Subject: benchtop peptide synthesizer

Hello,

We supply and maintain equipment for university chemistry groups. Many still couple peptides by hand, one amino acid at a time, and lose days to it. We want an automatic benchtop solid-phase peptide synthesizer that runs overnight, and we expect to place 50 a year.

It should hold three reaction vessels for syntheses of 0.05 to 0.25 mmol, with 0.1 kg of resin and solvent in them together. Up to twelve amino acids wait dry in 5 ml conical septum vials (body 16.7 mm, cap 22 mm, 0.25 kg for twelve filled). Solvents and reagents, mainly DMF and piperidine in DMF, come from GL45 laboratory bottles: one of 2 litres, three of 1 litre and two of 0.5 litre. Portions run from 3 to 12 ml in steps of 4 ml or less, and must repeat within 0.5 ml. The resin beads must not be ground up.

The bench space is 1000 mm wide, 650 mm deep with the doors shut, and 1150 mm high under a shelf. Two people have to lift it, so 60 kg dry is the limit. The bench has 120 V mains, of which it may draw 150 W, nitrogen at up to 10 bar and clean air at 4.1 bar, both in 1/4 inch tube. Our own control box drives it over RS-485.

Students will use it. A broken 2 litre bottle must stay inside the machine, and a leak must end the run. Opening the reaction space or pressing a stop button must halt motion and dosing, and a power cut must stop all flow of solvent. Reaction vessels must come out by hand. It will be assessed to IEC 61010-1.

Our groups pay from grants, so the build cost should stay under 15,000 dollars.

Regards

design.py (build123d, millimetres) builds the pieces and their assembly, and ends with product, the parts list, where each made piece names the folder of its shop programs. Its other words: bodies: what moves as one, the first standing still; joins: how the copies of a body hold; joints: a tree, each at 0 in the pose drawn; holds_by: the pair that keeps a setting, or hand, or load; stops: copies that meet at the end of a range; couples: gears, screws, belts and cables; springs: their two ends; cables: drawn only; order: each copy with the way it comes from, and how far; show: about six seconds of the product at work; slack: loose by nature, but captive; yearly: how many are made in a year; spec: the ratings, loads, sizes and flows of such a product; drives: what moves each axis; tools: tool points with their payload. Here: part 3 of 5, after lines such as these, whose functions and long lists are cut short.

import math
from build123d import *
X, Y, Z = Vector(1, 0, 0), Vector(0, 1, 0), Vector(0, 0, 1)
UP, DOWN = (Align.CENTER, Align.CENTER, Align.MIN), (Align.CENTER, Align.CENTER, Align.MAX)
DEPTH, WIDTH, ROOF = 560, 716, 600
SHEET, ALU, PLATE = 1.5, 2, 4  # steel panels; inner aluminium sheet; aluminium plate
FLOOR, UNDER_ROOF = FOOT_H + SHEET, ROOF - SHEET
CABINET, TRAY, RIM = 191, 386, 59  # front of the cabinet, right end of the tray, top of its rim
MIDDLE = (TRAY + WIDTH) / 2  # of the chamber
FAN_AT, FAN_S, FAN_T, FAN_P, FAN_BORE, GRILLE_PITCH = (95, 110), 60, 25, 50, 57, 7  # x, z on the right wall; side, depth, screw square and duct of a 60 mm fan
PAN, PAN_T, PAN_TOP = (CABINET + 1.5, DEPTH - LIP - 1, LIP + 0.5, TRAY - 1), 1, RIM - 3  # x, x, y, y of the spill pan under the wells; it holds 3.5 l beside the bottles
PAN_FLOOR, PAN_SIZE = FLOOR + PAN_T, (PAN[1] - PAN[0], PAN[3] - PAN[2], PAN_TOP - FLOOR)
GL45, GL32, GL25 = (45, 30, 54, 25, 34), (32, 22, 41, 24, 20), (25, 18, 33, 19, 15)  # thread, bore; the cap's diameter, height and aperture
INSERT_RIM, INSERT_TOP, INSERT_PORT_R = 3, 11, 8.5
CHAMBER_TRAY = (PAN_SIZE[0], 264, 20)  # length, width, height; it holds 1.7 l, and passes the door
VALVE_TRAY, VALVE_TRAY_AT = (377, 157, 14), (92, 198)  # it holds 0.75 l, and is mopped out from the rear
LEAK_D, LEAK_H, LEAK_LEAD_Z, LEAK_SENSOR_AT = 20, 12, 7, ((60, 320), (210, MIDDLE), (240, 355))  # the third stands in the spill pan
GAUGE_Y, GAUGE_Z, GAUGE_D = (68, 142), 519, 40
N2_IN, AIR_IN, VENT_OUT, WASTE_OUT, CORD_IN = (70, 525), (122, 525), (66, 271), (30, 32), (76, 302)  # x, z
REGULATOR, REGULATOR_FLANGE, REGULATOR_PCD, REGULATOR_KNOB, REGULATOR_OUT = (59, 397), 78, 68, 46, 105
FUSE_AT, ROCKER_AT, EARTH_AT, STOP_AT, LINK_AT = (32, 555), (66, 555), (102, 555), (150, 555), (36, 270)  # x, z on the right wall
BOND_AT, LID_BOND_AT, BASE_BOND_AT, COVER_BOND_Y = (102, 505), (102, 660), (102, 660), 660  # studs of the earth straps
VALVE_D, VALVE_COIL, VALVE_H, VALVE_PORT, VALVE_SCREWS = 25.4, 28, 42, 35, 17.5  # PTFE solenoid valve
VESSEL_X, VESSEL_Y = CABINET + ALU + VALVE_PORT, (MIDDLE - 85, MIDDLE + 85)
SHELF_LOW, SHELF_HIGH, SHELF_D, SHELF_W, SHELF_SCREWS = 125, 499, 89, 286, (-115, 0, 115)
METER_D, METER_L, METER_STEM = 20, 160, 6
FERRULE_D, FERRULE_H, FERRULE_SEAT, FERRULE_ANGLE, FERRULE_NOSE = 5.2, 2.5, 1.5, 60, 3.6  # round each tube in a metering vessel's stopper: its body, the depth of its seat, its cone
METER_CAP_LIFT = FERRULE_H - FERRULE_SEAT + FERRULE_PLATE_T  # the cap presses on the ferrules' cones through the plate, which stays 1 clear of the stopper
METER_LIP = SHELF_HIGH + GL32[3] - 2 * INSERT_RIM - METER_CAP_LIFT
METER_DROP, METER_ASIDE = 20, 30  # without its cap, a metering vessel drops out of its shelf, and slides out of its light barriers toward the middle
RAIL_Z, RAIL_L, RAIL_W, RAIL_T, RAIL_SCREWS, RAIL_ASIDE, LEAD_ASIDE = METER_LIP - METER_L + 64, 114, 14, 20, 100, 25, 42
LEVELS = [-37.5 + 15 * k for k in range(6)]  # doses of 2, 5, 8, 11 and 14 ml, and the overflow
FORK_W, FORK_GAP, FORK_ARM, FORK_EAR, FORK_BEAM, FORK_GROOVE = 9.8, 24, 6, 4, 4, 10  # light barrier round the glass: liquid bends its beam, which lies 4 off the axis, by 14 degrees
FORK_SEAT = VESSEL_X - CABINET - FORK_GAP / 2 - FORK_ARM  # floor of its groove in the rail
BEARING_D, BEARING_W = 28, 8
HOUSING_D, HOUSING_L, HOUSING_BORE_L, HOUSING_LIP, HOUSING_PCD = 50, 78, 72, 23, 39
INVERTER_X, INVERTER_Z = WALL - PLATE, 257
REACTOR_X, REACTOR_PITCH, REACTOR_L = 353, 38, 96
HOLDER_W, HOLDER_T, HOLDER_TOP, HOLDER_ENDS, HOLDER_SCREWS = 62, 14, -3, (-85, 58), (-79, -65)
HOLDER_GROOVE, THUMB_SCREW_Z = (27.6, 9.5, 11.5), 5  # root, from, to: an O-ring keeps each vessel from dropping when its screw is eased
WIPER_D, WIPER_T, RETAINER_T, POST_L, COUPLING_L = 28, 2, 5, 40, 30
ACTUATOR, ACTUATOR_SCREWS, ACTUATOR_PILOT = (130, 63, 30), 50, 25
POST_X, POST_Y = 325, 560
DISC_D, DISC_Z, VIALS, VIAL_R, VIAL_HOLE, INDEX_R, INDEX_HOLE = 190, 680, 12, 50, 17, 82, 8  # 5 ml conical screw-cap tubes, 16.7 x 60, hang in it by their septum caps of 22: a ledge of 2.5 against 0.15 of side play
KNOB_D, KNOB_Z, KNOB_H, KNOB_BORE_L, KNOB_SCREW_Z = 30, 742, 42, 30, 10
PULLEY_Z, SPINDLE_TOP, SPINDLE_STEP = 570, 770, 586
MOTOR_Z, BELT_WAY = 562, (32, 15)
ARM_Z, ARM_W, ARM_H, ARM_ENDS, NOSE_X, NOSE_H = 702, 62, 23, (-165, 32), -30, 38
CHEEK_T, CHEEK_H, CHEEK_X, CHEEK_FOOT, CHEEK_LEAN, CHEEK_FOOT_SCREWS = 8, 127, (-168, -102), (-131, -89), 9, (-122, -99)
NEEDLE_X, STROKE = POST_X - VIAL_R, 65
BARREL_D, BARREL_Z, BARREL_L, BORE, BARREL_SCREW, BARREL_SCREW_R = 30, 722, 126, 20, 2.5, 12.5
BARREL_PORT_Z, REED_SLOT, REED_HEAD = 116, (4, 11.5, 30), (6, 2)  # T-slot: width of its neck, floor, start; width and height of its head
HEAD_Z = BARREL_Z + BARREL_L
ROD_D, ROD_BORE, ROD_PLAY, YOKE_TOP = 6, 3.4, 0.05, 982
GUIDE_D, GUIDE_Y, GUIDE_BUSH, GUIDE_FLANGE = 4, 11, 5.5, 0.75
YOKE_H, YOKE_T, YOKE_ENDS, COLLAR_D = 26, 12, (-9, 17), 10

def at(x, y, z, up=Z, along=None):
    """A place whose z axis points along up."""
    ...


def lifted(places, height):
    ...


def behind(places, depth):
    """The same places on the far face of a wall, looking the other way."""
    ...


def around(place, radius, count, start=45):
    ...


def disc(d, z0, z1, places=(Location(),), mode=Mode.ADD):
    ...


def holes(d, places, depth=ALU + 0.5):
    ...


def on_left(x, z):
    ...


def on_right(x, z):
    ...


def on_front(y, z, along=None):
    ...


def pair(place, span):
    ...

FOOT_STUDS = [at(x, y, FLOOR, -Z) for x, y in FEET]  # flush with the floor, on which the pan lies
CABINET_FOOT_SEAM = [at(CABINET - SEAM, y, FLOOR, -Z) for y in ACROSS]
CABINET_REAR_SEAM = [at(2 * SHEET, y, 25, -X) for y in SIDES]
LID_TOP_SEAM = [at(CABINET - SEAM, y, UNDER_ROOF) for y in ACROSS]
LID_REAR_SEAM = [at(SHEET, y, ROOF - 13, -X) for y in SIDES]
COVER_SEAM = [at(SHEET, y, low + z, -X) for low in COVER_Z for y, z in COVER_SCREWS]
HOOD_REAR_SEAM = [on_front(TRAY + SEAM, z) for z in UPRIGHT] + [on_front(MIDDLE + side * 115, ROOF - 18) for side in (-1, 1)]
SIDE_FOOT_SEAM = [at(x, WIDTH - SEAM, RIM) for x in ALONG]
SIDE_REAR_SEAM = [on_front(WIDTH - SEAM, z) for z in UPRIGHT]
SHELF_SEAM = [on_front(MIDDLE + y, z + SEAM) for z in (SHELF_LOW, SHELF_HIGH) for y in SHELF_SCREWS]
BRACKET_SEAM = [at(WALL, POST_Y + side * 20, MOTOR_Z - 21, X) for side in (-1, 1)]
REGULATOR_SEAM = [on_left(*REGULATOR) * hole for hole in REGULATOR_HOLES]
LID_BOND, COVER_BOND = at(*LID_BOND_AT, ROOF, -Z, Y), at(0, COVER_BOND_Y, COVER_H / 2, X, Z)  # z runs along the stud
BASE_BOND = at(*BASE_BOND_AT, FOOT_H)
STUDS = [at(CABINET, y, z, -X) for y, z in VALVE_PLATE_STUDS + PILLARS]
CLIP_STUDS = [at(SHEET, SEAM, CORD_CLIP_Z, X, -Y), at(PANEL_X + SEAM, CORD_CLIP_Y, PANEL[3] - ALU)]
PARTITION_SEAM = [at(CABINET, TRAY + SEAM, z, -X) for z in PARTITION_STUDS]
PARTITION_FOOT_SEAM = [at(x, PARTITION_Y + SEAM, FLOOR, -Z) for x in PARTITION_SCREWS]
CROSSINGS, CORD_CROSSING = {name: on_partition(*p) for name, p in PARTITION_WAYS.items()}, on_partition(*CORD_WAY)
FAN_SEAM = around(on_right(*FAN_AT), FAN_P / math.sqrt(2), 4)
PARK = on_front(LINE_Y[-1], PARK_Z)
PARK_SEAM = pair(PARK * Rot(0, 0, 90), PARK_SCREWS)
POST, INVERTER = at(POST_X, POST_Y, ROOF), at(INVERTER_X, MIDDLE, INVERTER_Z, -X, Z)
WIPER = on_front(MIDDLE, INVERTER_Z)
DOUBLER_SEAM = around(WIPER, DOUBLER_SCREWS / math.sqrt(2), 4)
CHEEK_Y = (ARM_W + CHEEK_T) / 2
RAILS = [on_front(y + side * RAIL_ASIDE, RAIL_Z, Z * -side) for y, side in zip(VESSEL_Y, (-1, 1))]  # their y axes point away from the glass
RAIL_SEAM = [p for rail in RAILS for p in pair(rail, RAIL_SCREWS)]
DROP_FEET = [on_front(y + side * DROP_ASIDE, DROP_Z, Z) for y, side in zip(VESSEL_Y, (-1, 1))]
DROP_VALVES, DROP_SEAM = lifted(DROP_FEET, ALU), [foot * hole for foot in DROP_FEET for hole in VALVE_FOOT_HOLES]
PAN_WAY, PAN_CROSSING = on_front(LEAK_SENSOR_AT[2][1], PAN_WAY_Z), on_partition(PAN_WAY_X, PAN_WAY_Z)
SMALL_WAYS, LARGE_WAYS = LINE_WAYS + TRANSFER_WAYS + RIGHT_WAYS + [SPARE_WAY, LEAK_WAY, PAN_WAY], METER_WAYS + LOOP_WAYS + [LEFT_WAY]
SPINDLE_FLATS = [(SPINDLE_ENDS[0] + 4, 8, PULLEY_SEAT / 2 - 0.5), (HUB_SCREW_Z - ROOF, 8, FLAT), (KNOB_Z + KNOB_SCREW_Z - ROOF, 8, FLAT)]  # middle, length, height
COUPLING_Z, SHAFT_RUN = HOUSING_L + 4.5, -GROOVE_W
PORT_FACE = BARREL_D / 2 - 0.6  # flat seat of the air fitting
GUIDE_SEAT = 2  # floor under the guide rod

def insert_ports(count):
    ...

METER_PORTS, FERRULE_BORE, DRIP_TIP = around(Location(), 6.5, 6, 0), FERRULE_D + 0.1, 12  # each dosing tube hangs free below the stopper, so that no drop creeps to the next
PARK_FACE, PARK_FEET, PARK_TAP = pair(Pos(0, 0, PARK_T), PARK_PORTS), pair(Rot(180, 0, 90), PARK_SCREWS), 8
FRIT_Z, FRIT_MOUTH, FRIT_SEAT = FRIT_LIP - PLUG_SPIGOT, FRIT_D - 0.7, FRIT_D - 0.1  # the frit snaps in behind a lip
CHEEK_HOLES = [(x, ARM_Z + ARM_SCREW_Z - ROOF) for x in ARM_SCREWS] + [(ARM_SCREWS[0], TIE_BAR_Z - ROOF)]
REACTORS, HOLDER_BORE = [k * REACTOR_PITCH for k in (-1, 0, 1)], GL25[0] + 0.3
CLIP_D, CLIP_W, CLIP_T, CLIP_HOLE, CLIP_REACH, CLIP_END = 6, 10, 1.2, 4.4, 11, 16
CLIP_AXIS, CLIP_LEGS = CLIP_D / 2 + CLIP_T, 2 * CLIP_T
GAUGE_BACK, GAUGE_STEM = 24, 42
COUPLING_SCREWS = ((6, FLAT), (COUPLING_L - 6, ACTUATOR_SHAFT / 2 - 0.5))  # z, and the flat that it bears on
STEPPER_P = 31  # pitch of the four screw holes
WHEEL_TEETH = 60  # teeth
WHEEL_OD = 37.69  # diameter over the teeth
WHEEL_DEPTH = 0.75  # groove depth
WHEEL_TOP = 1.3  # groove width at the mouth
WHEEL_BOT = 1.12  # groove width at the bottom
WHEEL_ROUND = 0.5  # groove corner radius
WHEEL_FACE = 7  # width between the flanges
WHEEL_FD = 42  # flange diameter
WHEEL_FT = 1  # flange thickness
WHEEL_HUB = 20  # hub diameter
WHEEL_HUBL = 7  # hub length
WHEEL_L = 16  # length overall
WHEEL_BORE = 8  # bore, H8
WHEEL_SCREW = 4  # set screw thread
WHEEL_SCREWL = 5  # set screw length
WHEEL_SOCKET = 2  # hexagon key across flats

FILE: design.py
def make_wheel_pulley():
    with BuildSketch() as groove:
        Polygon((0.3, WHEEL_TOP / 2), (-WHEEL_DEPTH, WHEEL_BOT / 2), (-WHEEL_DEPTH, -WHEEL_BOT / 2), (0.3, -WHEEL_TOP / 2), align=None)
        fillet(groove.vertices().sort_by(Axis.X)[:2], WHEEL_ROUND)
    with BuildPart() as pulley:
        with Locations((0, 0, WHEEL_HUBL)):
            Cylinder(WHEEL_OD / 2 - WHEEL_DEPTH - 0.4, WHEEL_L - WHEEL_HUBL, align=(Align.CENTER, Align.CENTER, Align.MIN))
        with Locations((0, 0, WHEEL_HUBL), (0, 0, WHEEL_L - WHEEL_FT)):
            Cylinder(WHEEL_FD / 2, WHEEL_FT, align=(Align.CENTER, Align.CENTER, Align.MIN))
        Cylinder(WHEEL_HUB / 2, WHEEL_HUBL, align=(Align.CENTER, Align.CENTER, Align.MIN))
        Cylinder(WHEEL_BORE / 2, 3 * WHEEL_L, mode=Mode.SUBTRACT)
        for turn in (0, 90):  # threaded holes for the set screws
            with Locations(Location((0, 0, WHEEL_HUBL / 2), (0, 0, turn)) * Location((0, 0, 0), (0, 90, 0))):
                Cylinder(WHEEL_SCREW / 2 + 0.03, WHEEL_HUB, align=(Align.CENTER, Align.CENTER, Align.MIN), mode=Mode.SUBTRACT)
        with BuildSketch(Plane.XY.offset(WHEEL_HUBL + WHEEL_FT)):
            Circle(WHEEL_OD / 2)
            Circle(WHEEL_OD / 2 - WHEEL_DEPTH - 0.4, mode=Mode.SUBTRACT)
            with PolarLocations(WHEEL_OD / 2, WHEEL_TEETH):
                add(groove.sketch, mode=Mode.SUBTRACT)
        extrude(amount=WHEEL_FACE)
    return pulley.part


def make_wheel_set_screws():
    with BuildPart() as screws:
        for turn, start in ((0, SPINDLE_FLATS[0][2]), (90, WHEEL_BORE / 2)):  # one bears on the spindle's flat
            with BuildSketch(Plane(Location((0, 0, WHEEL_HUBL / 2), (0, 0, turn)) * Location((start, 0, 0), (0, 90, 0)))):
                Circle(WHEEL_SCREW / 2)
            extrude(amount=WHEEL_SCREWL)
            with BuildSketch(Plane(Location((0, 0, WHEEL_HUBL / 2), (0, 0, turn)) * Location((start + WHEEL_SCREWL, 0, 0), (0, 90, 0)))):
                RegularPolygon(WHEEL_SOCKET / 2, 6, major_radius=False)
            extrude(amount=-WHEEL_SCREWL / 2, mode=Mode.SUBTRACT)
    return screws.part


BELT_PITCH = 2  # tooth pitch
BELT_W = 6  # belt width
BELT_TEETH = 225  # teeth in the whole loop
BELT_BACK = 0.376  # back of the belt, outside the pitch line
BELT_PLD = 0.254  # land between the teeth, inside the pitch line
BELT_TOOTH = [[0.216, 0.706], [0.481, 0.471], [0.68, 0]]  # half a tooth's outline: along the belt from its middle, depth below the land
BELT_N1 = 20  # teeth of pulley 1
BELT_N2 = 60  # teeth of pulley 2
BELT_C = 184.56  # distance between the pulleys' axes


def belt_helper(s, h):
    """The point that lies s along the loop, clockwise from the far side of pulley 2, and h outside the pitch line."""
    r1, r2 = BELT_N1 * BELT_PITCH / (2 * math.pi), BELT_N2 * BELT_PITCH / (2 * math.pi)
    a = math.asin((r1 - r2) / BELT_C)
    run = BELT_C * math.cos(a)
    s = (s + run + r2 * (math.pi / 2 - a)) % (BELT_TEETH * BELT_PITCH)
    if s < run:  # upper run
        return (r1 + h) * math.sin(a) + s * math.cos(a), (r1 + h) * math.cos(a) - s * math.sin(a)
    s -= run
    if s < r2 * (math.pi - 2 * a):  # round pulley 2
        t = math.pi / 2 - a - s / r2
        return BELT_C + (r2 + h) * math.cos(t), (r2 + h) * math.sin(t)
    s -= r2 * (math.pi - 2 * a)
    if s < run:  # lower run
        return BELT_C + (r2 + h) * math.sin(a) - s * math.cos(a), -(r2 + h) * math.cos(a) - s * math.sin(a)
    t = a - math.pi / 2 - (s - run) / r1  # round pulley 1
    return (r1 + h) * math.cos(t), (r1 + h) * math.sin(t)


def make_belt():
    half = [(u, -BELT_PLD - depth) for u, depth in BELT_TOOTH]
    inside = [belt_helper(k * BELT_PITCH + u, h) for k in range(BELT_TEETH) for u, h in [(-u, h) for u, h in half[::-1]] + half]
    a = math.asin((BELT_N1 - BELT_N2) * BELT_PITCH / (2 * math.pi * BELT_C))
    r1, r2 = [n * BELT_PITCH / (2 * math.pi) + BELT_BACK for n in (BELT_N1, BELT_N2)]
    top1, top2 = (r1 * math.sin(a), r1 * math.cos(a)), (BELT_C + r2 * math.sin(a), r2 * math.cos(a))
    with BuildPart() as belt:
        with BuildLine(Plane.XY.offset(-BELT_W / 2)) as back:  # the smooth back
            Line(top1, top2)
            ThreePointArc(top2, (BELT_C + r2, 0), (top2[0], -top2[1]))
            Line((top2[0], -top2[1]), (top1[0], -top1[1]))
            ThreePointArc((top1[0], -top1[1]), (-r1, 0), top1)
        extrude(Face(back.wire(), [Wire.make_polygon([(x, y, -BELT_W / 2) for x, y in inside])]), amount=BELT_W, dir=(0, 0, 1))
    return belt.part


HINGE_L = 40  # length along the pin
HINGE_W = 40  # width, open flat
HINGE_T = 5  # leaf thickness
HINGE_K = 11  # barrel diameter
HINGE_PIN = 5  # pin diameter
HINGE_HAND = -1  # 1 left: the fixed leaf at the left, seen from the front with the longer barrel at the bottom; -1 right
HINGE_SPLIT = 24.8  # length of the fixed leaf's barrel
HINGE_PX = 25  # screw pitch across the pin
HINGE_PY = 25  # screw pitch along the pin
HINGE_HOLE = 4.3  # screw hole
HINGE_SINK = 9  # countersink diameter


def hinge_helper(side, low, high):
    """A leaf whose barrel reaches from low to high along the pin."""
    inner = HINGE_K / 2 + 0.3
    with BuildPart() as leaf:
        with Locations((side * (HINGE_W / 2 + inner) / 2, 0, HINGE_T / 2)):
            Box(HINGE_W / 2 - inner, HINGE_L, HINGE_T)
        fillet(leaf.edges().filter_by(Axis.Z).sort_by(lambda e: side * e.center().X)[-2:], 3)
        chamfer(leaf.faces().sort_by(Axis.Z)[-1].edges().sort_by(lambda e: side * e.center().X)[1:], 0.6)
        with Locations((side * (inner + 0.1) / 2, (low + high) / 2, HINGE_T / 2)):
            Box(inner + 0.1, high - low, HINGE_T)
        with Locations(Location((0, (low + high) / 2, HINGE_K / 2), (90, 0, 0))):
            Cylinder(HINGE_K / 2, high - low)
            Cylinder(HINGE_PIN / 2 + 0.02, high - low, mode=Mode.SUBTRACT)
        with Locations((side * HINGE_PX / 2, -HINGE_PY / 2, HINGE_T), (side * HINGE_PX / 2, HINGE_PY / 2, HINGE_T)):
            CounterSinkHole(HINGE_HOLE / 2, HINGE_SINK / 2, counter_sink_angle=90)
    return leaf.part


def make_hinge_fixed_leaf():
    return hinge_helper(-HINGE_HAND, -HINGE_L / 2, HINGE_SPLIT - HINGE_L / 2)


def make_hinge_moving_leaf():
    return hinge_helper(HINGE_HAND, HINGE_SPLIT - HINGE_L / 2 + 0.2, HINGE_L / 2)


def make_hinge_pin():
    with BuildPart() as pin:
        with Locations(Location((0, 0, HINGE_K / 2), (90, 0, 0))):
            Cylinder(HINGE_PIN / 2, HINGE_L - 1)  # held in the fixed leaf; the moving one rubs on it
    return pin.part


CIRCLIP_T = 1  # ring thickness
CIRCLIP_LUG = 3.3  # height of the lugs, across the ring
CIRCLIP_B = 1.8  # ring's width opposite the gap
CIRCLIP_HOLE = 1.7  # plier holes
CIRCLIP_WIDE = 3.4  # width of a lug, along the ring
CIRCLIP_GROOVE = 11.5  # groove diameter
CIRCLIP_GAP = 3.3  # gap between the lugs, fitted


def make_circlip_ring():
    inner = CIRCLIP_GROOVE / 2  # it sits on the groove's floor
    across = CIRCLIP_GAP / 2 + CIRCLIP_WIDE / 2  # from the middle to a plier hole
    with BuildPart() as ring:
        with BuildSketch() as flat:
            with Locations((0, 0.2 * CIRCLIP_B)):
                Circle(inner + 0.8 * CIRCLIP_B)  # off centre: the ring thins towards its lugs
            with Locations((-across, -0.6 * inner), (across, -0.6 * inner)):
                Rectangle(CIRCLIP_WIDE, inner + CIRCLIP_LUG, align=(Align.CENTER, Align.MAX))
            Circle(inner + CIRCLIP_LUG, mode=Mode.INTERSECT)
            Circle(inner, mode=Mode.SUBTRACT)
            Rectangle(CIRCLIP_GAP, inner + 2 * CIRCLIP_LUG, align=(Align.CENTER, Align.MAX), mode=Mode.SUBTRACT)
            fillet(flat.vertices(), 0.15 * CIRCLIP_B)
            down = math.sqrt((inner + CIRCLIP_LUG - CIRCLIP_HOLE) ** 2 - across**2)
            with Locations((-across, -down), (across, -down)):
                Circle(CIRCLIP_HOLE / 2, mode=Mode.SUBTRACT)  # for the pliers
        extrude(amount=CIRCLIP_T)
    return ring.part


PSU_L = 159  # length
PSU_W = 97  # width
PSU_H = 30  # height
PSU_HOLES = [[-58.5, -38.5], [-58.5, 38.5], [58.5, -38.5], [58.5, 38.5]]  # threaded holes in the base, x and y
PSU_THREAD = 3  # their thread
PSU_SCREW_IN = 2  # how deep a screw may enter the base
PSU_ENDS = 7  # screw terminals
PSU_PITCH = 9.5  # terminals, centre to centre
PSU_STEP = 17  # length of the terminals' end
PSU_VENTS = [16, 10]  # ventilation holes along and across
PSU_VENT_X = -8.5  # middle of the ventilation holes


def make_psu_supply():
    edge = PSU_L / 2 - PSU_STEP  # the cover ends here, the terminals begin
    side = -PSU_W / 2 + 3 + PSU_ENDS * PSU_PITCH / 2  # middle of the terminals
    low = Align.CENTER, Align.CENTER, Align.MIN
    with BuildPart() as supply:
        with Locations((-PSU_STEP / 2, 0, 0)):
            Box(PSU_L - PSU_STEP, PSU_W, PSU_H, align=low)
        Box(PSU_L, PSU_W, 1.5, align=low)
        with Locations((edge + PSU_STEP / 2 - 1, side, 0)):
            Box(PSU_STEP - 2, PSU_ENDS * PSU_PITCH + 1.5, PSU_H - 13, align=low)
        with Locations(*[(edge + PSU_STEP / 2 - 1, side + (k - PSU_ENDS / 2) * PSU_PITCH, 0) for k in range(PSU_ENDS + 1)]):
            Box(PSU_STEP - 2, 1.5, PSU_H - 5, align=low)
        with Locations(*[(edge + PSU_STEP / 2, side + (k + 0.5 - PSU_ENDS / 2) * PSU_PITCH, PSU_H - 13) for k in range(PSU_ENDS)]):
            Cylinder(PSU_PITCH * 0.35, 2.5, align=low)  # terminal screws
        with Locations(*[(edge + PSU_STEP / 2, side + (k + 0.5 - PSU_ENDS / 2) * PSU_PITCH, PSU_H - 10.5) for k in range(PSU_ENDS)]):
            Box(PSU_PITCH * 0.6, 1, 1.6, mode=Mode.SUBTRACT)
        with Locations(Location((edge, PSU_W / 2 - 5, PSU_H / 2), (0, 90, 0))):
            Cylinder(2.5, 4, align=low)  # trims the output voltage
        with Locations((PSU_VENT_X, 0, PSU_H)):
            with GridLocations(8, 8, *PSU_VENTS):
                Cylinder(2.5, 2, mode=Mode.SUBTRACT)
        with Locations(*[(x, y, 0) for x, y in PSU_HOLES]):
            Cylinder(PSU_THREAD / 2, PSU_SCREW_IN, align=low, mode=Mode.SUBTRACT)
    return supply.part


def make_psu_terminal_cover():
    edge = PSU_L / 2 - PSU_STEP
    with BuildPart() as cover:
        with Locations((edge + 0.3, -PSU_W / 2 + 3 + PSU_ENDS * PSU_PITCH / 2, PSU_H - 0.5)):
            Box(PSU_STEP - 0.3, PSU_ENDS * PSU_PITCH + 1.5, 1.2, align=(Align.MIN, Align.CENTER, Align.MAX))
        with Locations((PSU_L / 2, -PSU_W / 2 + 3 + PSU_ENDS * PSU_PITCH / 2, PSU_H - 0.5)):
            Box(1.2, PSU_ENDS * PSU_PITCH + 1.5, 7, align=(Align.MAX, Align.CENTER, Align.MAX))
    return cover.part


ESTOP_D = 22  # threaded body in the hole
ESTOP_COLLAR = 29.5  # collar diameter
ESTOP_COLLAR_H = 11  # collar height
ESTOP_HEAD = 40  # mushroom head diameter
ESTOP_HEAD_H = 19  # head height
ESTOP_RISE = 39  # head's top above the panel, without a key
ESTOP_TRAVEL = 5  # travel to the latch
ESTOP_PANEL = 2  # panel thickness that it is drawn for
ESTOP_MAX_PANEL = 5  # thickest panel
ESTOP_NUT = 29  # fixing ring diameter
ESTOP_NUT_H = 6  # fixing ring height
ESTOP_DEEP = 47  # depth behind the panel's front, without solder tabs
ESTOP_BLOCK_W = 10  # width of one contact block
ESTOP_BLOCK_L = 38  # length of the contact blocks
ESTOP_BLOCKS = 2  # contact blocks side by side
ESTOP_SCREW = 5.5  # head of a terminal screw, turned from behind (0: solder tabs)


def make_estop_body():
    with BuildPart() as body:
        Cylinder(ESTOP_COLLAR / 2, ESTOP_COLLAR_H, align=(Align.CENTER, Align.CENTER, Align.MIN))
        fillet(body.edges().group_by(Axis.Z)[-1], 1.2)
        Cylinder(ESTOP_D / 2, ESTOP_MAX_PANEL + ESTOP_NUT_H + 2, rotation=(180, 0, 0), align=(Align.CENTER, Align.CENTER, Align.MIN))
        with Locations((0, 0, ESTOP_COLLAR_H)):
            Cylinder(0.41 * ESTOP_D + 0.15, 2 * ESTOP_TRAVEL + 2, mode=Mode.SUBTRACT)  # the head's stem slides here
    return body.part


def make_estop_head():
    with BuildPart() as head:
        with Locations((0, 0, ESTOP_RISE - ESTOP_HEAD_H / 2)):
            Cylinder(ESTOP_HEAD / 2, ESTOP_HEAD_H)
        fillet(head.edges().group_by(Axis.Z)[-1], 0.5 * ESTOP_HEAD_H)
        fillet(head.edges().group_by(Axis.Z)[0], 1.5)
        with Locations((0, 0, ESTOP_COLLAR_H - 0.8)):
            Cylinder(0.41 * ESTOP_D, ESTOP_RISE - ESTOP_COLLAR_H - 2, align=(Align.CENTER, Align.CENTER, Align.MIN))
        with BuildSketch(Plane.XY.offset(ESTOP_RISE)):  # arrows that show the way to turn
            for a in (0, 120, 240):
                SlotArc(CenterArc((0, 0), 0.19 * ESTOP_HEAD, a, 60), 0.035 * ESTOP_HEAD)
                with Locations(Location((0.19 * ESTOP_HEAD * math.cos(math.radians(a)), 0.19 * ESTOP_HEAD * math.sin(math.radians(a)), 0), (0, 0, a + 30))):
                    RegularPolygon(0.07 * ESTOP_HEAD, 3)
        extrude(amount=-0.7, mode=Mode.SUBTRACT)
    return head.part


def make_estop_nut():
    with BuildPart() as nut:
        with Locations((0, 0, -ESTOP_PANEL - ESTOP_NUT_H / 2)):
            Cylinder(ESTOP_NUT / 2, ESTOP_NUT_H)
            with PolarLocations(ESTOP_NUT / 2, 12):
                Cylinder(0.05 * ESTOP_NUT, ESTOP_NUT_H, mode=Mode.SUBTRACT)
            Cylinder(ESTOP_D / 2, ESTOP_NUT_H, mode=Mode.SUBTRACT)
    return nut.part


def make_estop_contacts():
    top = -ESTOP_MAX_PANEL - ESTOP_NUT_H - 2
    with BuildPart() as contacts:
        with Locations((0, 0, top - 3)):
            Box(ESTOP_COLLAR, ESTOP_COLLAR, 6)  # coupling on the body's end
        fillet(contacts.edges().filter_by(Axis.Z), 2)
        with Locations((0, 0, (top - 6 - ESTOP_DEEP) / 2)):
            with GridLocations(ESTOP_BLOCK_W, 0, ESTOP_BLOCKS, 1):
                Box(ESTOP_BLOCK_W - 0.3, ESTOP_BLOCK_L, ESTOP_DEEP + top - 6)
        with GridLocations(ESTOP_BLOCK_W, ESTOP_BLOCK_L, ESTOP_BLOCKS, 2):
            with Locations((0, 0, 8 - ESTOP_DEEP)):
                Box(4.5, 12, 4.5, mode=Mode.SUBTRACT)  # the wire goes in at the block's end
        with GridLocations(ESTOP_BLOCK_W, ESTOP_BLOCK_L - 10, ESTOP_BLOCKS, 2):
            with Locations((0, 0, -ESTOP_DEEP)):
                Cylinder(ESTOP_SCREW / 2 + 0.5, 6, mode=Mode.SUBTRACT)
            with Locations((0, 0, 2.2 - ESTOP_DEEP)):
                Cylinder(ESTOP_SCREW / 2, 2.4)  # terminal screw, sunk
            with Locations((0, 0, 1 - ESTOP_DEEP)):
                Box(ESTOP_SCREW, 1, 1.6, mode=Mode.SUBTRACT)
    return contacts.part


ROCKER_L = 21  # rim length, in front of the panel
ROCKER_W = 24  # rim width
ROCKER_RIM = 2  # rim thickness
ROCKER_CUT_L = 19.2  # cut-out length
ROCKER_CUT_W = 22  # cut-out width
ROCKER_PANEL_MIN = 0.8  # thinnest panel
ROCKER_PANEL_MAX = 2.5  # thickest panel
ROCKER_DEPTH = 12.5  # body depth behind the panel's front, without the tabs
ROCKER_TILT = 10  # tilt of the rocker to either side
ROCKER_TAB_W = 4.8  # width of the push-on tabs
ROCKER_TAB_L = 7.5  # length of the tabs
ROCKER_TABS = [[0, -5.5], [0, 5.5], [7, -5.5], [7, 5.5]]  # tabs' places, x and y

def make_rocker_housing():
    with BuildPart() as housing:
        with Locations((0, 0, ROCKER_RIM / 2)):
            Box(ROCKER_L, ROCKER_W, ROCKER_RIM)
        fillet(housing.edges().filter_by(Axis.Z), 1)
        chamfer(housing.faces().sort_by(Axis.Z)[-1].edges(), 0.5)
        with Locations((0, 0, -ROCKER_DEPTH / 2)):
            Box(ROCKER_CUT_L - 0.3, ROCKER_CUT_W - 0.3, ROCKER_DEPTH)
        with BuildSketch(Plane.XZ):  # snap wedges at both ends; their slopes take every panel thickness
            end = ROCKER_CUT_L / 2 - 0.2
            Polygon((end, -ROCKER_PANEL_MIN), (end + 0.75, -ROCKER_PANEL_MAX - 0.4), (end, -ROCKER_DEPTH * 0.65), align=None)
            mirror(about=Plane.YZ)
        extrude(amount=ROCKER_CUT_W * 0.22, both=True)
        with Locations((0, 0, -2.5 - ROCKER_L / 10)):  # well for the rocker
            Box(ROCKER_CUT_L - 2.3, ROCKER_CUT_W - 1.7, ROCKER_L, align=(Align.CENTER, Align.CENTER, Align.MIN), mode=Mode.SUBTRACT)
        with Locations(Location((0, 0, ROCKER_RIM / 2), (90, 0, 0))):
            Cylinder(0.65, ROCKER_CUT_W - 0.8, mode=Mode.SUBTRACT)  # the rocker's pivots snap in here
        with Locations(*[(x, y, -ROCKER_DEPTH - ROCKER_TAB_L / 2) for x, y in ROCKER_TABS]):
            Box(0.8, ROCKER_TAB_W, ROCKER_TAB_L)
        with Locations(*[Location((x, y, -ROCKER_DEPTH - ROCKER_TAB_L * 0.6), (0, 90, 0)) for x, y in ROCKER_TABS]):
            Cylinder(ROCKER_TAB_W / 7, 2, mode=Mode.SUBTRACT)
    return housing.part


def make_rocker_rocker():
    r, slope = ROCKER_CUT_L / 2 - 1.3, math.tan(math.radians(ROCKER_TILT))
    top = ROCKER_RIM / 2 + 0.3  # height of the V's bottom above the pivot
    with BuildPart() as level:
        with BuildSketch(Plane.XZ):
            Circle(r)
            Polygon((0, top), (r, top + r * slope), (r, -2), (-r, -2), (-r, top + r * slope), align=None, mode=Mode.INTERSECT)
        extrude(amount=ROCKER_CUT_W / 2 - 1, both=True)
        with Locations(Location((0, 0, 0), (90, 0, 0))):
            Cylinder(0.6, ROCKER_CUT_W - 0.9)
        with BuildSketch(Plane(Location((0.55 * r, 0, top + 0.55 * r * slope), (0, -ROCKER_TILT, 0)))):
            Rectangle(r * 0.4, 0.6)  # I: on
        extrude(amount=-0.2, mode=Mode.SUBTRACT)
        with BuildSketch(Plane(Location((-0.55 * r, 0, top + 0.55 * r * slope), (0, ROCKER_TILT, 0)))):
            Circle(r * 0.2)  # O: off
            Circle(r * 0.2 - 0.5, mode=Mode.SUBTRACT)
        extrude(amount=-0.2, mode=Mode.SUBTRACT)
    with BuildPart() as rocker:
        with Locations(Location((0, 0, ROCKER_RIM / 2), (0, -ROCKER_TILT, 0))):
            add(level.part)
    return rocker.part


GX_RING = 4  # pins on the circle
GX_PC = 7.6  # pins' circle
GX_PIND = 1.5  # pin diameter
GX_THREAD = 16  # thread, pitch 1 mm
GX_FRONT = 11.5  # from the panel's back to the front end
GX_FLANGE = 19  # flange diameter
GX_FT = 2.5  # flange thickness
GX_REAR = 16  # diameter behind the flange
GX_BACK = 7.5  # from the panel's back to the insert's end
GX_CUP = 4.5  # length of the solder cups
GX_L = 23.5  # length overall
GX_INSIDE = 13.2  # bore for the plug
GX_NUT = 18  # nut across flats
GX_NUTT = 2  # nut thickness
GX_PANEL = 2  # panel between flange and nut, as drawn


def make_gx_shell():
    with BuildPart() as shell:
        with BuildSketch(Plane.XY.offset(-GX_BACK)):
            Circle(GX_REAR / 2)
        extrude(amount=GX_BACK)
        with BuildSketch(Plane.XY.offset(-GX_FT)):
            Circle(GX_FLANGE / 2)
        extrude(amount=GX_FT)
        with BuildSketch():
            Circle(GX_THREAD / 2)
        extrude(amount=GX_FRONT)
        chamfer(shell.faces().sort_by(Axis.Z)[-1].edges(), 0.4)
        Cylinder(GX_INSIDE / 2, 3 * GX_L, mode=Mode.SUBTRACT)
        with Locations((0, GX_INSIDE / 2, 0)):  # the slot for the plug's key
            Box(2.2, 1.2, GX_FRONT + 1, align=(Align.CENTER, Align.CENTER, Align.MIN), mode=Mode.SUBTRACT)
    return shell.part


def make_gx_insert():
    with BuildPart() as insert:
        with Locations((0, 0, -GX_BACK)):
            Cylinder(GX_INSIDE / 2, GX_BACK + 1, align=(Align.CENTER, Align.CENTER, Align.MIN))
        with PolarLocations(GX_PC / 2, GX_RING, start_angle=90 + 180 / GX_RING):
            Cylinder(GX_PIND / 2, 3 * GX_L, mode=Mode.SUBTRACT)
    return insert.part


def make_gx_pins():
    with BuildPart() as pins:
        with BuildSketch(Plane.XY.offset(-GX_BACK - GX_CUP)) as ends:
            with PolarLocations(GX_PC / 2, GX_RING, start_angle=90 + 180 / GX_RING):
                Circle(GX_PIND / 2)
        extrude(amount=GX_L - 2)
        chamfer(pins.faces().group_by(Axis.Z)[-1].edges(), 0.2 * GX_PIND)
        with BuildSketch(Plane.XY.offset(-GX_BACK - GX_CUP)):  # hollow ends for the solder
            with PolarLocations(GX_PC / 2, GX_RING, start_angle=90 + 180 / GX_RING):
                Circle(0.32 * GX_PIND)
        extrude(amount=GX_CUP - 0.5, mode=Mode.SUBTRACT)
    return pins.part


def make_gx_nut():
    with BuildPart() as nut:
        with BuildSketch(Plane.XY.offset(GX_PANEL)):
            RegularPolygon(GX_NUT / 2, 6, major_radius=False)
            Circle(GX_THREAD / 2 + 0.04, mode=Mode.SUBTRACT)
        extrude(amount=GX_NUTT)
    return nut.part


GLAND_D = 12  # entry thread, major diameter
GLAND_TL = 8  # length of the entry thread, from the hexagon
GLAND_RING = 1  # sealing ring under the hexagon, squeezed
GLAND_S = 15  # spanner size of body and dome nut
GLAND_H = 21  # height above the panel, tightened
GLAND_HEX = 5.0  # top of the body's hexagon above the panel
GLAND_NECK = 12.4  # neck inside the dome nut
GLAND_SEAL = 9.8  # outside of the seal
GLAND_CMAX = 7  # thickest cable
GLAND_NS = 18  # spanner size of the locknut
GLAND_NT = 5  # thickness of the locknut
GLAND_PANEL = 2  # panel between sealing ring and locknut, as drawn


def gland_helper(s, z, h):
    with BuildPart() as flats:
        with Locations((0, 0, z)):
            Cylinder(0.578 * s, h, align=(Align.CENTER, Align.CENTER, Align.MIN))
        chamfer(flats.faces().sort_by(Axis.Z)[-1].edges(), 0.05 * s)
        with BuildSketch(Plane.XY.offset(z)):
            RegularPolygon(s / 2, 6, major_radius=False)
        extrude(amount=h, mode=Mode.INTERSECT)
    return flats.part


def make_gland_body():
    r, top, end = GLAND_D / 2, 0.66 * GLAND_H, GLAND_RING - GLAND_TL
    with BuildPart() as body:
        add(gland_helper(GLAND_S, GLAND_RING, GLAND_HEX - GLAND_RING))
        with BuildSketch(Plane.XZ):  # entry thread below, neck for the dome nut above
            Polygon((0, end), (r - 0.7, end), (r, end + 0.7), (r, GLAND_RING + 0.5), (GLAND_NECK / 2, GLAND_RING + 0.5), (GLAND_NECK / 2, top), (0, top), align=None)
        revolve(axis=Axis.Z)
        with BuildSketch(Plane.XZ):  # cable bore, and the pocket of the seal
            Polygon((0, -GLAND_TL - 1), (GLAND_CMAX / 2 + 0.4, -GLAND_TL - 1), (GLAND_CMAX / 2 + 0.4, GLAND_HEX), (GLAND_SEAL / 2, GLAND_HEX), (GLAND_SEAL / 2, top + 1), (0, top + 1), align=None)
        revolve(axis=Axis.Z, mode=Mode.SUBTRACT)
    return body.part


def make_gland_seal():
    with BuildPart() as seal:
        with BuildSketch(Plane.XZ):
            Polygon((GLAND_CMAX / 2, GLAND_HEX), (GLAND_SEAL / 2 - 0.05, GLAND_HEX), (GLAND_SEAL / 2 - 0.05, 0.7 * GLAND_H), (GLAND_CMAX / 2 + 0.6, 0.93 * GLAND_H), (GLAND_CMAX / 2, 0.93 * GLAND_H), align=None)
        revolve(axis=Axis.Z)
        with BuildSketch():  # the sealing ring under the hexagon
            Circle(GLAND_S / 2)
            Circle(GLAND_D / 2 + 0.1, mode=Mode.SUBTRACT)
        extrude(amount=GLAND_RING)
    return seal.part


def make_gland_dome_nut():
    low, mouth = GLAND_HEX + 1, GLAND_CMAX / 2 + 0.7
    with BuildPart() as nut:
        add(gland_helper(GLAND_S, low, 0.64 * GLAND_H - low))
        with BuildSketch(Plane.XZ):  # the rounded dome
            with BuildLine():
                Polyline((0, low), (0.48 * GLAND_S, low), (0.48 * GLAND_S, 0.7 * GLAND_H))
                RadiusArc((0.48 * GLAND_S, 0.7 * GLAND_H), (mouth + 0.5, GLAND_H), -0.42 * GLAND_S)
                Polyline((mouth + 0.5, GLAND_H), (0, GLAND_H), (0, low))
            make_face()
        revolve(axis=Axis.Z)
        with BuildSketch(Plane.XZ):  # thread, then the cone that squeezes the seal
            Polygon((0, low - 1), (GLAND_NECK / 2 + 0.05, low - 1), (GLAND_NECK / 2 + 0.05, 0.67 * GLAND_H), (GLAND_SEAL / 2, 0.7 * GLAND_H + 0.1), (mouth, 0.93 * GLAND_H), (mouth, GLAND_H + 1), (0, GLAND_H + 1), align=None)
        revolve(axis=Axis.Z, mode=Mode.SUBTRACT)
    return nut.part


def make_gland_locknut():
    with BuildPart() as nut:
        add(gland_helper(GLAND_NS, GLAND_PANEL, GLAND_NT), rotation=(180, 0, 0))
        Cylinder(GLAND_D / 2 + 0.05, 4 * GLAND_H, mode=Mode.SUBTRACT)
    return nut.part


PLUG_PITCH = 12.7  # from blade to blade
PLUG_BLADE = 6.35  # width of the live blade
PLUG_NEUTRAL = 6.35  # width of the neutral blade
PLUG_THICK = 1.52  # blade thickness
PLUG_LONG = 17.5  # length of the blades
PLUG_PIN = 4.75  # earth pin's diameter (0 = no earth)
PLUG_PIN_Y = 11.89  # earth pin below the blades
PLUG_PIN_LONG = 20.6  # length of the earth pin
PLUG_W = 26  # body's width
PLUG_D = 27  # body's depth
PLUG_OFF = 5.2  # body's middle below the blades
PLUG_BODY = 26  # length of the body
PLUG_RELIEF = 20  # length of the ribbed bend relief
PLUG_CW = 6.2  # cord's width
PLUG_CD = 6.2  # cord's thickness


def make_plug_body():
    with BuildPart() as body:
        with BuildSketch():
            with Locations((0, -PLUG_OFF)):
                RectangleRounded(PLUG_W, PLUG_D, min(PLUG_W, PLUG_D) * 0.3)
        extrude(amount=5)
        with BuildSketch(Plane.XY.offset(5)):
            with Locations((0, -PLUG_OFF)):
                RectangleRounded(PLUG_W, PLUG_D, min(PLUG_W, PLUG_D) * 0.3)
        with BuildSketch(Plane.XY.offset(PLUG_BODY)):
            with Locations((0, -PLUG_OFF)):
                RectangleRounded(PLUG_CW + 7, PLUG_CD + 5, (PLUG_CD + 5) * 0.4)
        loft()  # the grip narrows towards the cord
        for k in range(5):
            with BuildSketch(Plane.XY.offset(PLUG_BODY + (k + 0.4) * PLUG_RELIEF / 5)):
                with Locations((0, -PLUG_OFF)):
                    RectangleRounded(PLUG_CW + 5 - 0.6 * k, PLUG_CD + 4 - 0.5 * k, (PLUG_CD + 4 - 0.5 * k) * 0.45)
            extrude(amount=PLUG_RELIEF / 5 * 0.6)  # ribs of the bend relief
        for wide, high in ((2, PLUG_BODY + PLUG_RELIEF), (0, PLUG_BODY + PLUG_RELIEF + 40)):
            with BuildSketch(Plane.XY.offset(PLUG_BODY - 1)):
                with Locations((0, -PLUG_OFF)):
                    RectangleRounded(PLUG_CW + wide, PLUG_CD + wide, (PLUG_CD + wide) * 0.49)
            extrude(amount=high - PLUG_BODY + 1)
    return body.part


def make_plug_contacts():
    with BuildPart() as contacts:
        for x, wide in ((-PLUG_PITCH / 2, PLUG_NEUTRAL), (PLUG_PITCH / 2, PLUG_BLADE)):
            with BuildSketch(Plane.YZ.offset(x)):
                with Locations((0, -PLUG_LONG / 2)):
                    Rectangle(wide, PLUG_LONG)
                with Locations((0, -11.7)):
                    Circle(1.6, mode=Mode.SUBTRACT)
            extrude(amount=PLUG_THICK / 2, both=True)
        tips = contacts.faces().group_by(Axis.Z)[0].edges()
        chamfer(tips, 0.5)
        if PLUG_PIN:
            with Locations((0, -PLUG_PIN_Y, -PLUG_PIN_LONG / 2)):
                Cylinder(PLUG_PIN / 2, PLUG_PIN_LONG)
            fillet(contacts.faces().sort_by(Axis.Z)[0].edges(), PLUG_PIN * 0.4)  # round nose
    return contacts.part


LUG_HOLE = 4.3  # hole in the ring
LUG_B = 8  # ring's outer diameter
LUG_T = 0.75  # ring thickness
LUG_F = 7  # from the stud's axis to the sleeve
LUG_H = 10  # sleeve length
LUG_BARREL = 3.3  # barrel's outer diameter; its bore is BARREL - 2 T
LUG_BARRELL = 4.8  # barrel length
LUG_SLEEVE = 4.3  # sleeve diameter before crimping


def make_lug_terminal():
    with BuildPart() as terminal:
        with BuildSketch():
            Circle(LUG_B / 2)
            with Locations((LUG_F / 2 - 0.1, 0)):
                Rectangle(LUG_F - 0.2, 0.85 * LUG_BARREL)  # the neck, which runs into the barrel
            Circle(LUG_HOLE / 2, mode=Mode.SUBTRACT)
        extrude(amount=LUG_T)
        with BuildSketch(Plane.YZ.offset(LUG_F - 0.8)):
            with Locations((0, LUG_BARREL / 2)):
                Circle(LUG_BARREL / 2)
                Circle(LUG_BARREL / 2 - LUG_T, mode=Mode.SUBTRACT)
        extrude(amount=LUG_BARRELL)
    return terminal.part


def make_lug_sleeve():
    with BuildPart() as sleeve:
        with BuildSketch(Plane.YZ.offset(LUG_F)):
            with Locations((0, LUG_BARREL / 2)):
                Circle(LUG_SLEEVE / 2)
                Circle(LUG_BARREL / 2 + 0.03, mode=Mode.SUBTRACT)
        extrude(amount=LUG_H)
        fillet(sleeve.edges().filter_by(GeomType.CIRCLE).group_by(Axis.X)[-1].sort_by(SortBy.RADIUS)[-1], 0.2)
    return sleeve.part


FAN_HOLE = 4.3  # screw hole
FAN_FL = 4  # thickness of each of the two flanges
FAN_HUB = 31  # rotor hub's diameter
FAN_BLADES = 7  # blades
FAN_ARMS = 3  # struts that hold the motor
FAN_ARM = 3  # depth of the struts
FAN_WIRE = 1.2  # lead's outer diameter


def make_fan_frame():
    """Air leaves by z = 0."""
    with BuildPart() as frame:
        with BuildSketch(Plane.XY, Plane.XY.offset(FAN_T - FAN_FL)):
            RectangleRounded(FAN_S, FAN_S, (FAN_S - FAN_P) * 0.42)
        extrude(amount=FAN_FL)
        with Locations((0, 0, FAN_T / 2)):
            Cylinder(FAN_S / 2 - 0.2, FAN_T)
            Cylinder(FAN_BORE / 2, FAN_T, mode=Mode.SUBTRACT)
        disc(FAN_HUB, 0, FAN_ARM)  # motor's base, with the circuit board inside
        reach = (FAN_BORE + 1 - FAN_HUB) / 2 + 1
        with Locations(*around(Location(), FAN_HUB / 2 - 1 + reach / 2, FAN_ARMS, -90)):
            Box(reach, 2 * FAN_WIRE + 1.4, FAN_ARM, align=UP)
        holes(FAN_HOLE, around(Location(), FAN_P / math.sqrt(2), 4), FAN_T)
    return frame.part


def make_fan_rotor():
    low, high = FAN_ARM + 0.4, FAN_T - 0.5
    tall, tip = high - low - 0.8, FAN_BORE / 2 - 0.012 * FAN_S - 0.1
    with BuildPart() as blade:
        for r, lean in ((FAN_HUB / 2 - 0.6, 48), (tip + 2, 28)):
            c, s = math.cos(math.radians(lean)), math.sin(math.radians(lean))
            half = tall / s / 2 * 0.94
            with BuildSketch(Plane((r, 0, (low + high) / 2), (0, c, s), (1, 0, 0))):
                with BuildLine():
                    ThreePointArc((-half, 0), (0, half * 0.14 + 0.5 + FAN_S / 150), (half, 0))
                    ThreePointArc((half, 0), (0, half * 0.14), (-half, 0))
                make_face()
        loft()
        with Locations((0, 0, (low + high) / 2)):
            Cylinder(tip, high - low, mode=Mode.INTERSECT)
    with BuildPart() as rotor:
        disc(FAN_HUB, low, high)
        fillet(rotor.edges().group_by(Axis.Z)[-1], FAN_HUB * 0.04)
        for k in range(FAN_BLADES):
            add(blade.part.rotate(Axis.Z, 360 / FAN_BLADES * k))
    return rotor.part


# ================================================================ copies, in the order of assembly
PLACES, JOINS = {}, []
BODIES = {"frame": [], "carousel": [], "motor shaft": [], "needle": [], "inverter": [], "door": [], "regulator knob": [], "stop button": [], "mains rocker": [], "mains plug": [], "fan rotor": []}
HERE, WASHER_T = [Location()], 0.8


def point(place, x=0, y=0, z=0):
    return (place * Pos(x, y, z)).position


def heading(place, way=Z):
    return point(place, *way) - place.position


def listed(vector):
    return [round(value, 3) + 0 for value in vector]


def fit(pieces, places, way=Z, travel=30, body="frame", joined=None, by="press", then=(), **more):
    """Enters a copy of a piece, or of each piece of a unit, at each place, and gives the steps that bring them in from way (in their own axes); then: the rest of the way out."""
    unit = {pieces: body} if isinstance(pieces, str) else pieces if isinstance(pieces, dict) else dict.fromkeys(pieces, body)
    steps = {}
    for k, place in enumerate(places):
        for piece, carrier in unit.items():
            PLACES.setdefault(piece, []).append(place)
            name = f"{piece}-{len(PLACES[piece])}"
            BODIES[carrier].append(name)
            steps.setdefault(tuple(listed(heading(place, way))), []).append(name)
            if joined and piece == next(iter(unit)):
                JOINS.append([name, joined if isinstance(joined, str) else joined[k], by])
    if then:
        return [{"put": names, "path": [listed(Vector(side) * travel), *then]} for side, names in steps.items()]
    return [{"put": names, **(more or {"from": list(side), "travel": travel})} for side, names in steps.items()]


def latest(piece, count=1):
    return [f"{piece}-{len(PLACES[piece]) - k}" for k in range(count)][::-1]


def aside(name, steps, way=Z, travel=100, **more):
    return [{"group": name, "steps": steps}, {"put": ["@" + name], **(more or {"from": listed(way), "travel": travel})}]


def clinch_nuts(sheet, seam, thick=SHEET, then=()):
    return fit("Clinch nut M4", behind(seam, thick), travel=8, joined=sheet, then=then)


def panel_screws(seam, thick=SHEET, then=()):
    return fit("Button screw M4x8", lifted(seam, thick), travel=15, then=then)


def bonded_screws(seam, then=()):
    """A toothed washer under the first screw, on a patch of bare sheet, earths the panel."""
    return fit("Toothed washer", lifted(seam[:1], SHEET), travel=15, then=then) + panel_screws(seam[:1], SHEET + 0.5, then) + panel_screws(seam[1:], then=then)


def cord_clip(sheet, stud, thick=SHEET):
    """Gives the steps, and a place on the cord's axis."""
    clip = stud * Pos(-CLIP_REACH, 0, thick)
    steps = fit("Clinch stud M4", [stud], -Z, joined=sheet) + fit("Cord clip", [clip], travel=12)
    steps += fit("Washer M4", lifted([stud], thick + CLIP_LEGS), travel=12) + fit("Nut M4", lifted([stud], thick + CLIP_LEGS + WASHER_T), travel=12)
    return steps, point(clip, z=CLIP_AXIS)


def cord_gland(place):
    return fit(["Gland body", "Gland seal", "Gland dome nut"], [place]) + fit("Gland locknut", lifted([place], GLAND_PANEL - SHEET), -Z)


def earth_point(sheet, stud, turns):
    """A stud on a patch of bare sheet, with a toothed washer, a lug for each turn, and a nut. Gives the steps, and where the wires end."""
    lugs = [stud * Pos(0, 0, SHEET + 0.5 + k * LUG_T) * Rot(0, 0, turn) for k, turn in enumerate(turns)]
    steps = fit("Clinch stud M4", [stud], -Z, joined=sheet) + fit("Toothed washer", lifted([stud], SHEET))
    steps += [step for lug in lugs for step in fit(["Earth lug", "Lug sleeve"], [lug])] + fit("Nut M4", lifted(lugs[-1:], LUG_T))
    return steps, [lug * at(LUG_F + 4, 0, LUG_BARREL / 2, X) for lug in lugs]


def stoppered(insert, cap, lips, ports, shelf=None):
    """Closes vessels: stopper, open cap, and a fitting in each port. In a shelf, a vessel hangs by its cap."""
    return fit(insert, lips) + fit(cap, lips, travel=40, joined=shelf, by="rests") + fit("Tube fitting", [lip * port for lip in lips for port in ports])


def valve_on_its_foot(foot, kind="Valve"):
    steps = fit("Valve foot", [foot]) + fit([f"{kind} coil", f"{kind} head"], lifted([foot], ALU)) + fit("Button screw M3x6", behind(pair(foot, VALVE_SCREWS), 0))
    return aside(f"valve {len(PLACES['Valve foot'])}", steps, heading(foot), 60)


def welded_pan(name, end, size, place):
    ends = [place * at(x, 0, 0, X) for x in (-size[0] / 2, size[0] / 2 - PAN_T)]
    return aside(name.lower(), fit(name, [place], joined="Base-1", by="rests") + fit(end, ends, Y, joined=name + "-1", by="weld"), travel=60)


def bearing_unit(shaft, seat, body):
    """A shaft with its two bearings, in their housing."""
    bearing = {"Bearing inner ring": body, "Bearing outer ring": "frame"}
    return (fit(shaft, [seat], body=body)
            + fit("Circlip", lifted([seat], -CIRCLIP_T), travel=180, body=body, joined=shaft + "-1", by="snap")
            + fit(bearing, [seat], travel=180, joined=shaft + "-1")
            + fit("Bearing spacer", lifted([seat], BEARING_W), travel=180)
            + fit(bearing, lifted([seat], HOUSING_BORE_L - BEARING_W), travel=120, joined=shaft + "-1")
            + fit("Circlip", lifted([seat], HOUSING_BORE_L), travel=120, body=body, joined=shaft + "-1", by="snap")
            + fit("Bearing housing", [seat], travel=180))


# Set screws, and the screws on carousel, needle and inverter, go in with medium threadlocker
# Clinch nuts and studs are pressed in before the powder coat, and masked; they are listed with the assembly

# ---- base and cabinet
GAS_INLETS, DRAINS = [on_left(*N2_IN), on_left(*AIR_IN)], [on_left(*VENT_OUT), on_left(*WASTE_OUT)]
BASE_EARTH, BASE_LUG = earth_point("Base-1", BASE_BOND, [0])
WALL_CLIP, WALL_CLIP_AT = cord_clip("Cabinet-1", CLIP_STUDS[0])
PARTITION = (fit("Partition", HERE) + clinch_nuts("Partition-1", PARTITION_FOOT_SEAM)
             + fit("Large grommet", list(CROSSINGS.values()), joined="Partition-1", by="snap") + fit("Small grommet", [PAN_CROSSING], joined="Partition-1", by="snap") + cord_gland(CORD_CROSSING))
ORDER = aside("housing",
              fit("Base", HERE) + clinch_nuts("Base-1", CABINET_REAR_SEAM + SIDE_FOOT_SEAM) + fit("Clinch stud M4x8", FOOT_STUDS, -Z, joined="Base-1") + fit(["Foot", "Foot nut"], lifted(FOOT_STUDS, SHEET)) + BASE_EARTH
              + welded_pan("Valve tray", "Valve tray end", VALVE_TRAY, at(*VALVE_TRAY_AT, FLOOR, Z, Y))
              + aside("cabinet", fit("Cabinet", HERE)
                      + clinch_nuts("Cabinet-1", CABINET_FOOT_SEAM + LID_TOP_SEAM + LID_REAR_SEAM + COVER_SEAM + REGULATOR_SEAM)
                      + clinch_nuts("Cabinet-1", HOOD_REAR_SEAM + SIDE_REAR_SEAM + SHELF_SEAM + RAIL_SEAM, then=[[-250, -60, 0]])
                      + fit("Clinch nut M3", behind(DROP_SEAM, SHEET), travel=8, joined="Cabinet-1")
                      + fit("Clinch stud M4", STUDS + PARTITION_SEAM, -Z, joined="Cabinet-1") + WALL_CLIP
                      + fit("Nitrogen inlet", GAS_INLETS[:1]) + fit("Gas inlet", GAS_INLETS[1:]) + fit("Vent union", DRAINS[:1]) + fit("Waste union", DRAINS[1:]) + fit("Thin nut M12", behind(GAS_INLETS + DRAINS, SHEET), travel=35)
                      + aside("partition", PARTITION, -X, 220) + fit("Nut M4", lifted(PARTITION_SEAM, 2 * SHEET)))
              + panel_screws(CABINET_FOOT_SEAM + CABINET_REAR_SEAM + PARTITION_FOOT_SEAM))
LEAK_SENSORS = [at(x, y, PAN_FLOOR, Z, way) for (x, y), way in zip(LEAK_SENSOR_AT, (Y, -Y, -X))]
ORDER += (welded_pan("Chamber tray", "Chamber tray end", CHAMBER_TRAY, Pos(sum(PAN[:2]) / 2, MIDDLE, FLOOR))
          + fit("Leak sensor", LEAK_SENSORS[:2], joined=["Valve tray-1", "Chamber tray-1"], by="rests"))

# ---- fittings in the cabinet's walls
GAUGES, GLAND, MAIN_REGULATOR = [on_front(y, GAUGE_Z) for y in GAUGE_Y], on_left(*CORD_IN), on_left(*REGULATOR)
FUSE, ROCKER, STOP, LINK = on_right(*FUSE_AT), on_right(*ROCKER_AT), on_right(*STOP_AT), on_right(*LINK_AT) * Pos(0, 0, -SHEET)
FAN = on_right(*FAN_AT) * Pos(0, 0, -SHEET - FAN_T)
MAINS_EARTH, MAINS_LUG = earth_point("Cabinet-1", on_right(*EARTH_AT) * Rot(180, 0, 0), [90])
BONDING, BONDING_LUGS = earth_point("Cabinet-1", on_right(*BOND_AT) * Rot(180, 0, 0), [90, 0, 180, -90])
ORDER += (fit("Small grommet", SMALL_WAYS, joined="Cabinet-1", by="snap") + fit("Large grommet", LARGE_WAYS, joined="Cabinet-1", by="snap")
          + fit("Fuse holder", [FUSE], travel=45) + fit("Thin nut M12", behind([FUSE], SHEET), travel=35) + cord_gland(GLAND)
          + fit("Parking block", [PARK]) + fit("Button screw M3x8", behind(PARK_SEAM, SHEET)) + fit("Tube fitting", [PARK * port for port in PARK_FACE])
          + fit({"Fan frame": "frame", "Fan rotor": "fan rotor"}, [FAN], -Z) + fit("Nut M4", behind(FAN_SEAM, SHEET + FAN_FL), X, 15) + fit("Button screw M4x12", FAN_SEAM)
          + fit(["Gauge case", "Gauge dial", "Gauge pointer", "Gauge window"], GAUGES, travel=50) + fit("Gauge clamp", GAUGES, -Z, 50) + fit("Thin nut M10", behind(GAUGES, GAUGE_BACK + 1.5))
          + fit({"Mains switch": "frame", "Mains rocker": "mains rocker"}, [ROCKER], joined="Cabinet-1", by="snap")
          + fit({"Stop button body": "frame", "Stop button head": "stop button"}, [STOP]) + fit("Stop button nut", lifted([STOP], ESTOP_PANEL - SHEET), -Z) + fit("Stop button contacts", [STOP], -Z)
          + fit(["Link socket shell", "Link socket insert", "Link socket pins"], [LINK], -Z) + fit("Link socket nut", lifted([LINK], SHEET - GX_PANEL))
          + MAINS_EARTH + BONDING)
JOINS += [[f"Gauge {part}-{k}", f"Gauge case-{k}", "press"] for part in ("dial", "pointer", "window") for k in (1, 2)] + [["Link socket insert-1", "Link socket shell-1", "crimp"], ["Link socket pins-1", "Link socket insert-1", "crimp"]]

# ---- metering and transfer vessels
METERS = [Pos(VESSEL_X, y, METER_LIP) for y in VESSEL_Y]
TRANSFERS = [Pos(VESSEL_X, y, SHELF_LOW + GL45[3] - 2 * INSERT_RIM) for y in VESSEL_Y]
LEVEL_SENSORS = [[rail * Pos(level, 0, FORK_SEAT) for level in LEVELS] for rail in RAILS]
FERRULE_Z = INSERT_RIM - FERRULE_SEAT
ORDER += (fit("Upper shelf", [Pos(CABINET, MIDDLE, SHELF_HIGH)], X) + fit("Lower shelf", [Pos(CABINET, MIDDLE, SHELF_LOW)], X) + panel_screws(SHELF_SEAM)
          + fit("Sensor rail", RAILS) + fit("Button screw M4x25", lifted(RAIL_SEAM, RAIL_T))
          + fit("Level sensor", sum(LEVEL_SENSORS, []), Y, 35) + fit("Button screw M3x10", lifted(sum(LEVEL_SENSORS, []), FORK_EAR))
          + [step for foot in DROP_FEET for step in valve_on_its_foot(foot, "Drop valve")] + fit("Button screw M3x6", lifted(DROP_SEAM, ALU)))
for k, (lip, inboard) in enumerate(zip(METERS, (Y, -Y)), 1):
    # The union's nut squeezes a PTFE ferrule on the glass, and can be undone
    glass = fit("Metering vessel", [lip]) + fit("Stem union", lifted([lip], -METER_L), -Z, 12, joined=f"Metering vessel-{k}", by="crimp")
    ORDER += aside(f"metering vessel {k}", glass, path=[listed(move) for move in (-Z * METER_DROP, inboard * METER_ASIDE, -Z * 10, X * 100)])
ORDER += (fit("Metering insert", METERS) + fit("Ferrule", [lip * port for lip in lifted(METERS, FERRULE_Z) for port in METER_PORTS])
          + fit("Ferrule plate", lifted(METERS, FERRULE_Z + FERRULE_H)) + fit("Cap GL32", lifted(METERS, METER_CAP_LIFT), travel=40, joined="Upper shelf-1", by="rests")
          + fit("Transfer vessel", TRANSFERS, -Z, 31, then=[[150, 0, 0], [0, 0, 600]]) + stoppered("Transfer insert", "Cap GL45", TRANSFERS, insert_ports(3), "Lower shelf-1"))

# ---- inverter
HOLDER = Pos(REACTOR_X, MIDDLE, INVERTER_Z + HOLDER_TOP - HOLDER_T)
ACTUATOR_SEAT = INVERTER * Pos(0, 0, HOUSING_L + POST_L + PLATE)
ACTUATOR_SEAM, HOLDER_SEAM = pair(ACTUATOR_SEAT * Rot(0, 0, 90), ACTUATOR_SCREWS), [HOLDER * Pos(x, 0, 0) for x in HOLDER_SCREWS]
REACTOR_MIDDLES = [Pos(REACTOR_X + x, MIDDLE, INVERTER_Z) for x in REACTORS]
REACTOR_TOPS, REACTOR_BOTTOMS = lifted(REACTOR_MIDDLES, REACTOR_L / 2), behind(REACTOR_MIDDLES, REACTOR_L / 2)
REACTOR_LIPS = REACTOR_TOPS + REACTOR_BOTTOMS
ORDER += (fit("Wall doubler", lifted([INVERTER], -PLATE)) + panel_screws(DOUBLER_SEAM, 0)
          + aside("inverter drive", bearing_unit("Inverter shaft", INVERTER, "inverter")
                + fit("Coupling", lifted([INVERTER], COUPLING_Z), body="inverter")
                + fit("Actuator post", around(INVERTER * Pos(0, 0, HOUSING_L), HOUSING_PCD / 2, 4))
                + fit("Actuator plate", lifted([ACTUATOR_SEAT], -PLATE)) + fit("Countersunk screw M4x10", around(ACTUATOR_SEAT, HOUSING_PCD / 2, 4))
                + fit({"Actuator case": "frame", "Actuator shaft": "inverter"}, [ACTUATOR_SEAT]) + fit("Cap screw M5x45", lifted(ACTUATOR_SEAM, ACTUATOR[2]), travel=50) + fit("Lock nut M5", behind(ACTUATOR_SEAM, PLATE), travel=12)
                + fit("Set screw M4x6", [INVERTER * at(-flat - 6, 0, COUPLING_Z + z, -X) for z, flat in COUPLING_SCREWS], travel=15, body="inverter"), -X, 320)
          + fit("Wiper", [WIPER], travel=120) + fit("Wiper retainer", [WIPER], travel=120) + fit("Button screw M4x20", around(WIPER * Pos(0, 0, RETAINER_T), HOUSING_PCD / 2, 4))
          + aside("holder", fit("Vessel holder", [HOLDER], body="inverter") + fit("Holder ring", [HOLDER * Pos(x, 0, sum(HOLDER_GROOVE[1:]) / 2) for x in REACTORS], body="inverter"), -Z, 30)
          + fit("Washer M4", behind(HOLDER_SEAM, 0), body="inverter") + fit("Cap screw M4x20", behind(HOLDER_SEAM, WASHER_T), body="inverter")
          + fit("Reaction vessel", lifted(REACTOR_MIDDLES, -REACTOR_L / 2), travel=60, body="inverter")
          + fit("Thumb screw", [HOLDER * at(x, GL25[0] / 2 + 20, THUMB_SCREW_Z, Y) for x in REACTORS], body="inverter"))
for lip in REACTOR_LIPS:
    ORDER += aside(f"plug {REACTOR_LIPS.index(lip) + 1}", fit("Vessel plug", [lip], body="inverter")
                   + fit("Frit", lifted([lip], FRIT_Z), -Z, body="inverter", joined=latest("Vessel plug"), by="snap"), heading(lip), 20)
ORDER += fit("Cap GL25", REACTOR_LIPS, body="inverter") + fit("Tube fitting", lifted(REACTOR_LIPS, INSERT_TOP), body="inverter")

# ---- carousel drive
UNDER_POST = POST * Pos(0, 0, -SHEET)
MOTOR = Pos(POST_X - BELT_C, POST_Y, MOTOR_Z)
LID_EARTH, LID_LUG = earth_point("Lid-1", LID_BOND, [0])
ORDER += (aside("motor", fit("Motor bracket", [MOTOR]) + clinch_nuts("Motor bracket-1", BRACKET_SEAM, ALU)
                + fit({"Motor caps": "frame", "Motor stator": "frame", "Motor leads": "frame", "Motor shaft": "motor shaft"}, [MOTOR], -Z)
                + fit("Button screw M3x6", around(MOTOR * Pos(0, 0, ALU), STEPPER_P / math.sqrt(2), 4))
                + fit(["Motor pulley", "Motor pulley screws"], lifted([MOTOR], PULLEY_Z - MOTOR_Z), body="motor shaft"), -X, 220)
          + panel_screws(BRACKET_SEAM))

# ---- carousel and sampler arm
HUB, ARM, KNOB = Pos(POST_X, POST_Y, DISC_Z + PLATE), Pos(POST_X, POST_Y, ARM_Z), Pos(POST_X, POST_Y, KNOB_Z)
CHEEKS = [at(POST_X, POST_Y + side * CHEEK_Y + CHEEK_T / 2, ROOF, -Y) for side in (-1, 1)]
CHEEK_SCREWS = [at(POST_X + x, POST_Y + side * (CHEEK_Y + CHEEK_T / 2), ROOF + z, Y * side) for side in (-1, 1) for x, z in CHEEK_HOLES]
HOME_SENSOR = Pos(POST_X - INDEX_R, POST_Y, DISC_Z + PLATE + 11)
GUIDE_Z = HEAD_Z + GUIDE_SEAT
YOKE_Z = YOKE_TOP - YOKE_H
COLLAR_Z = YOKE_Z - GUIDE_FLANGE - STROKE - COLLAR_D


def on_needle(z, y=0):
    return Pos(NEEDLE_X, POST_Y + y, z)


AIR_PORT = on_needle(BARREL_Z + BARREL_PORT_Z) * at(-PORT_FACE, 0, 0, -X, -Z)
REEDS = [at(NEEDLE_X, POST_Y + REED_SLOT[1], HEAD_Z - 11 - z, Y, Z) for z in (0, STROKE)]
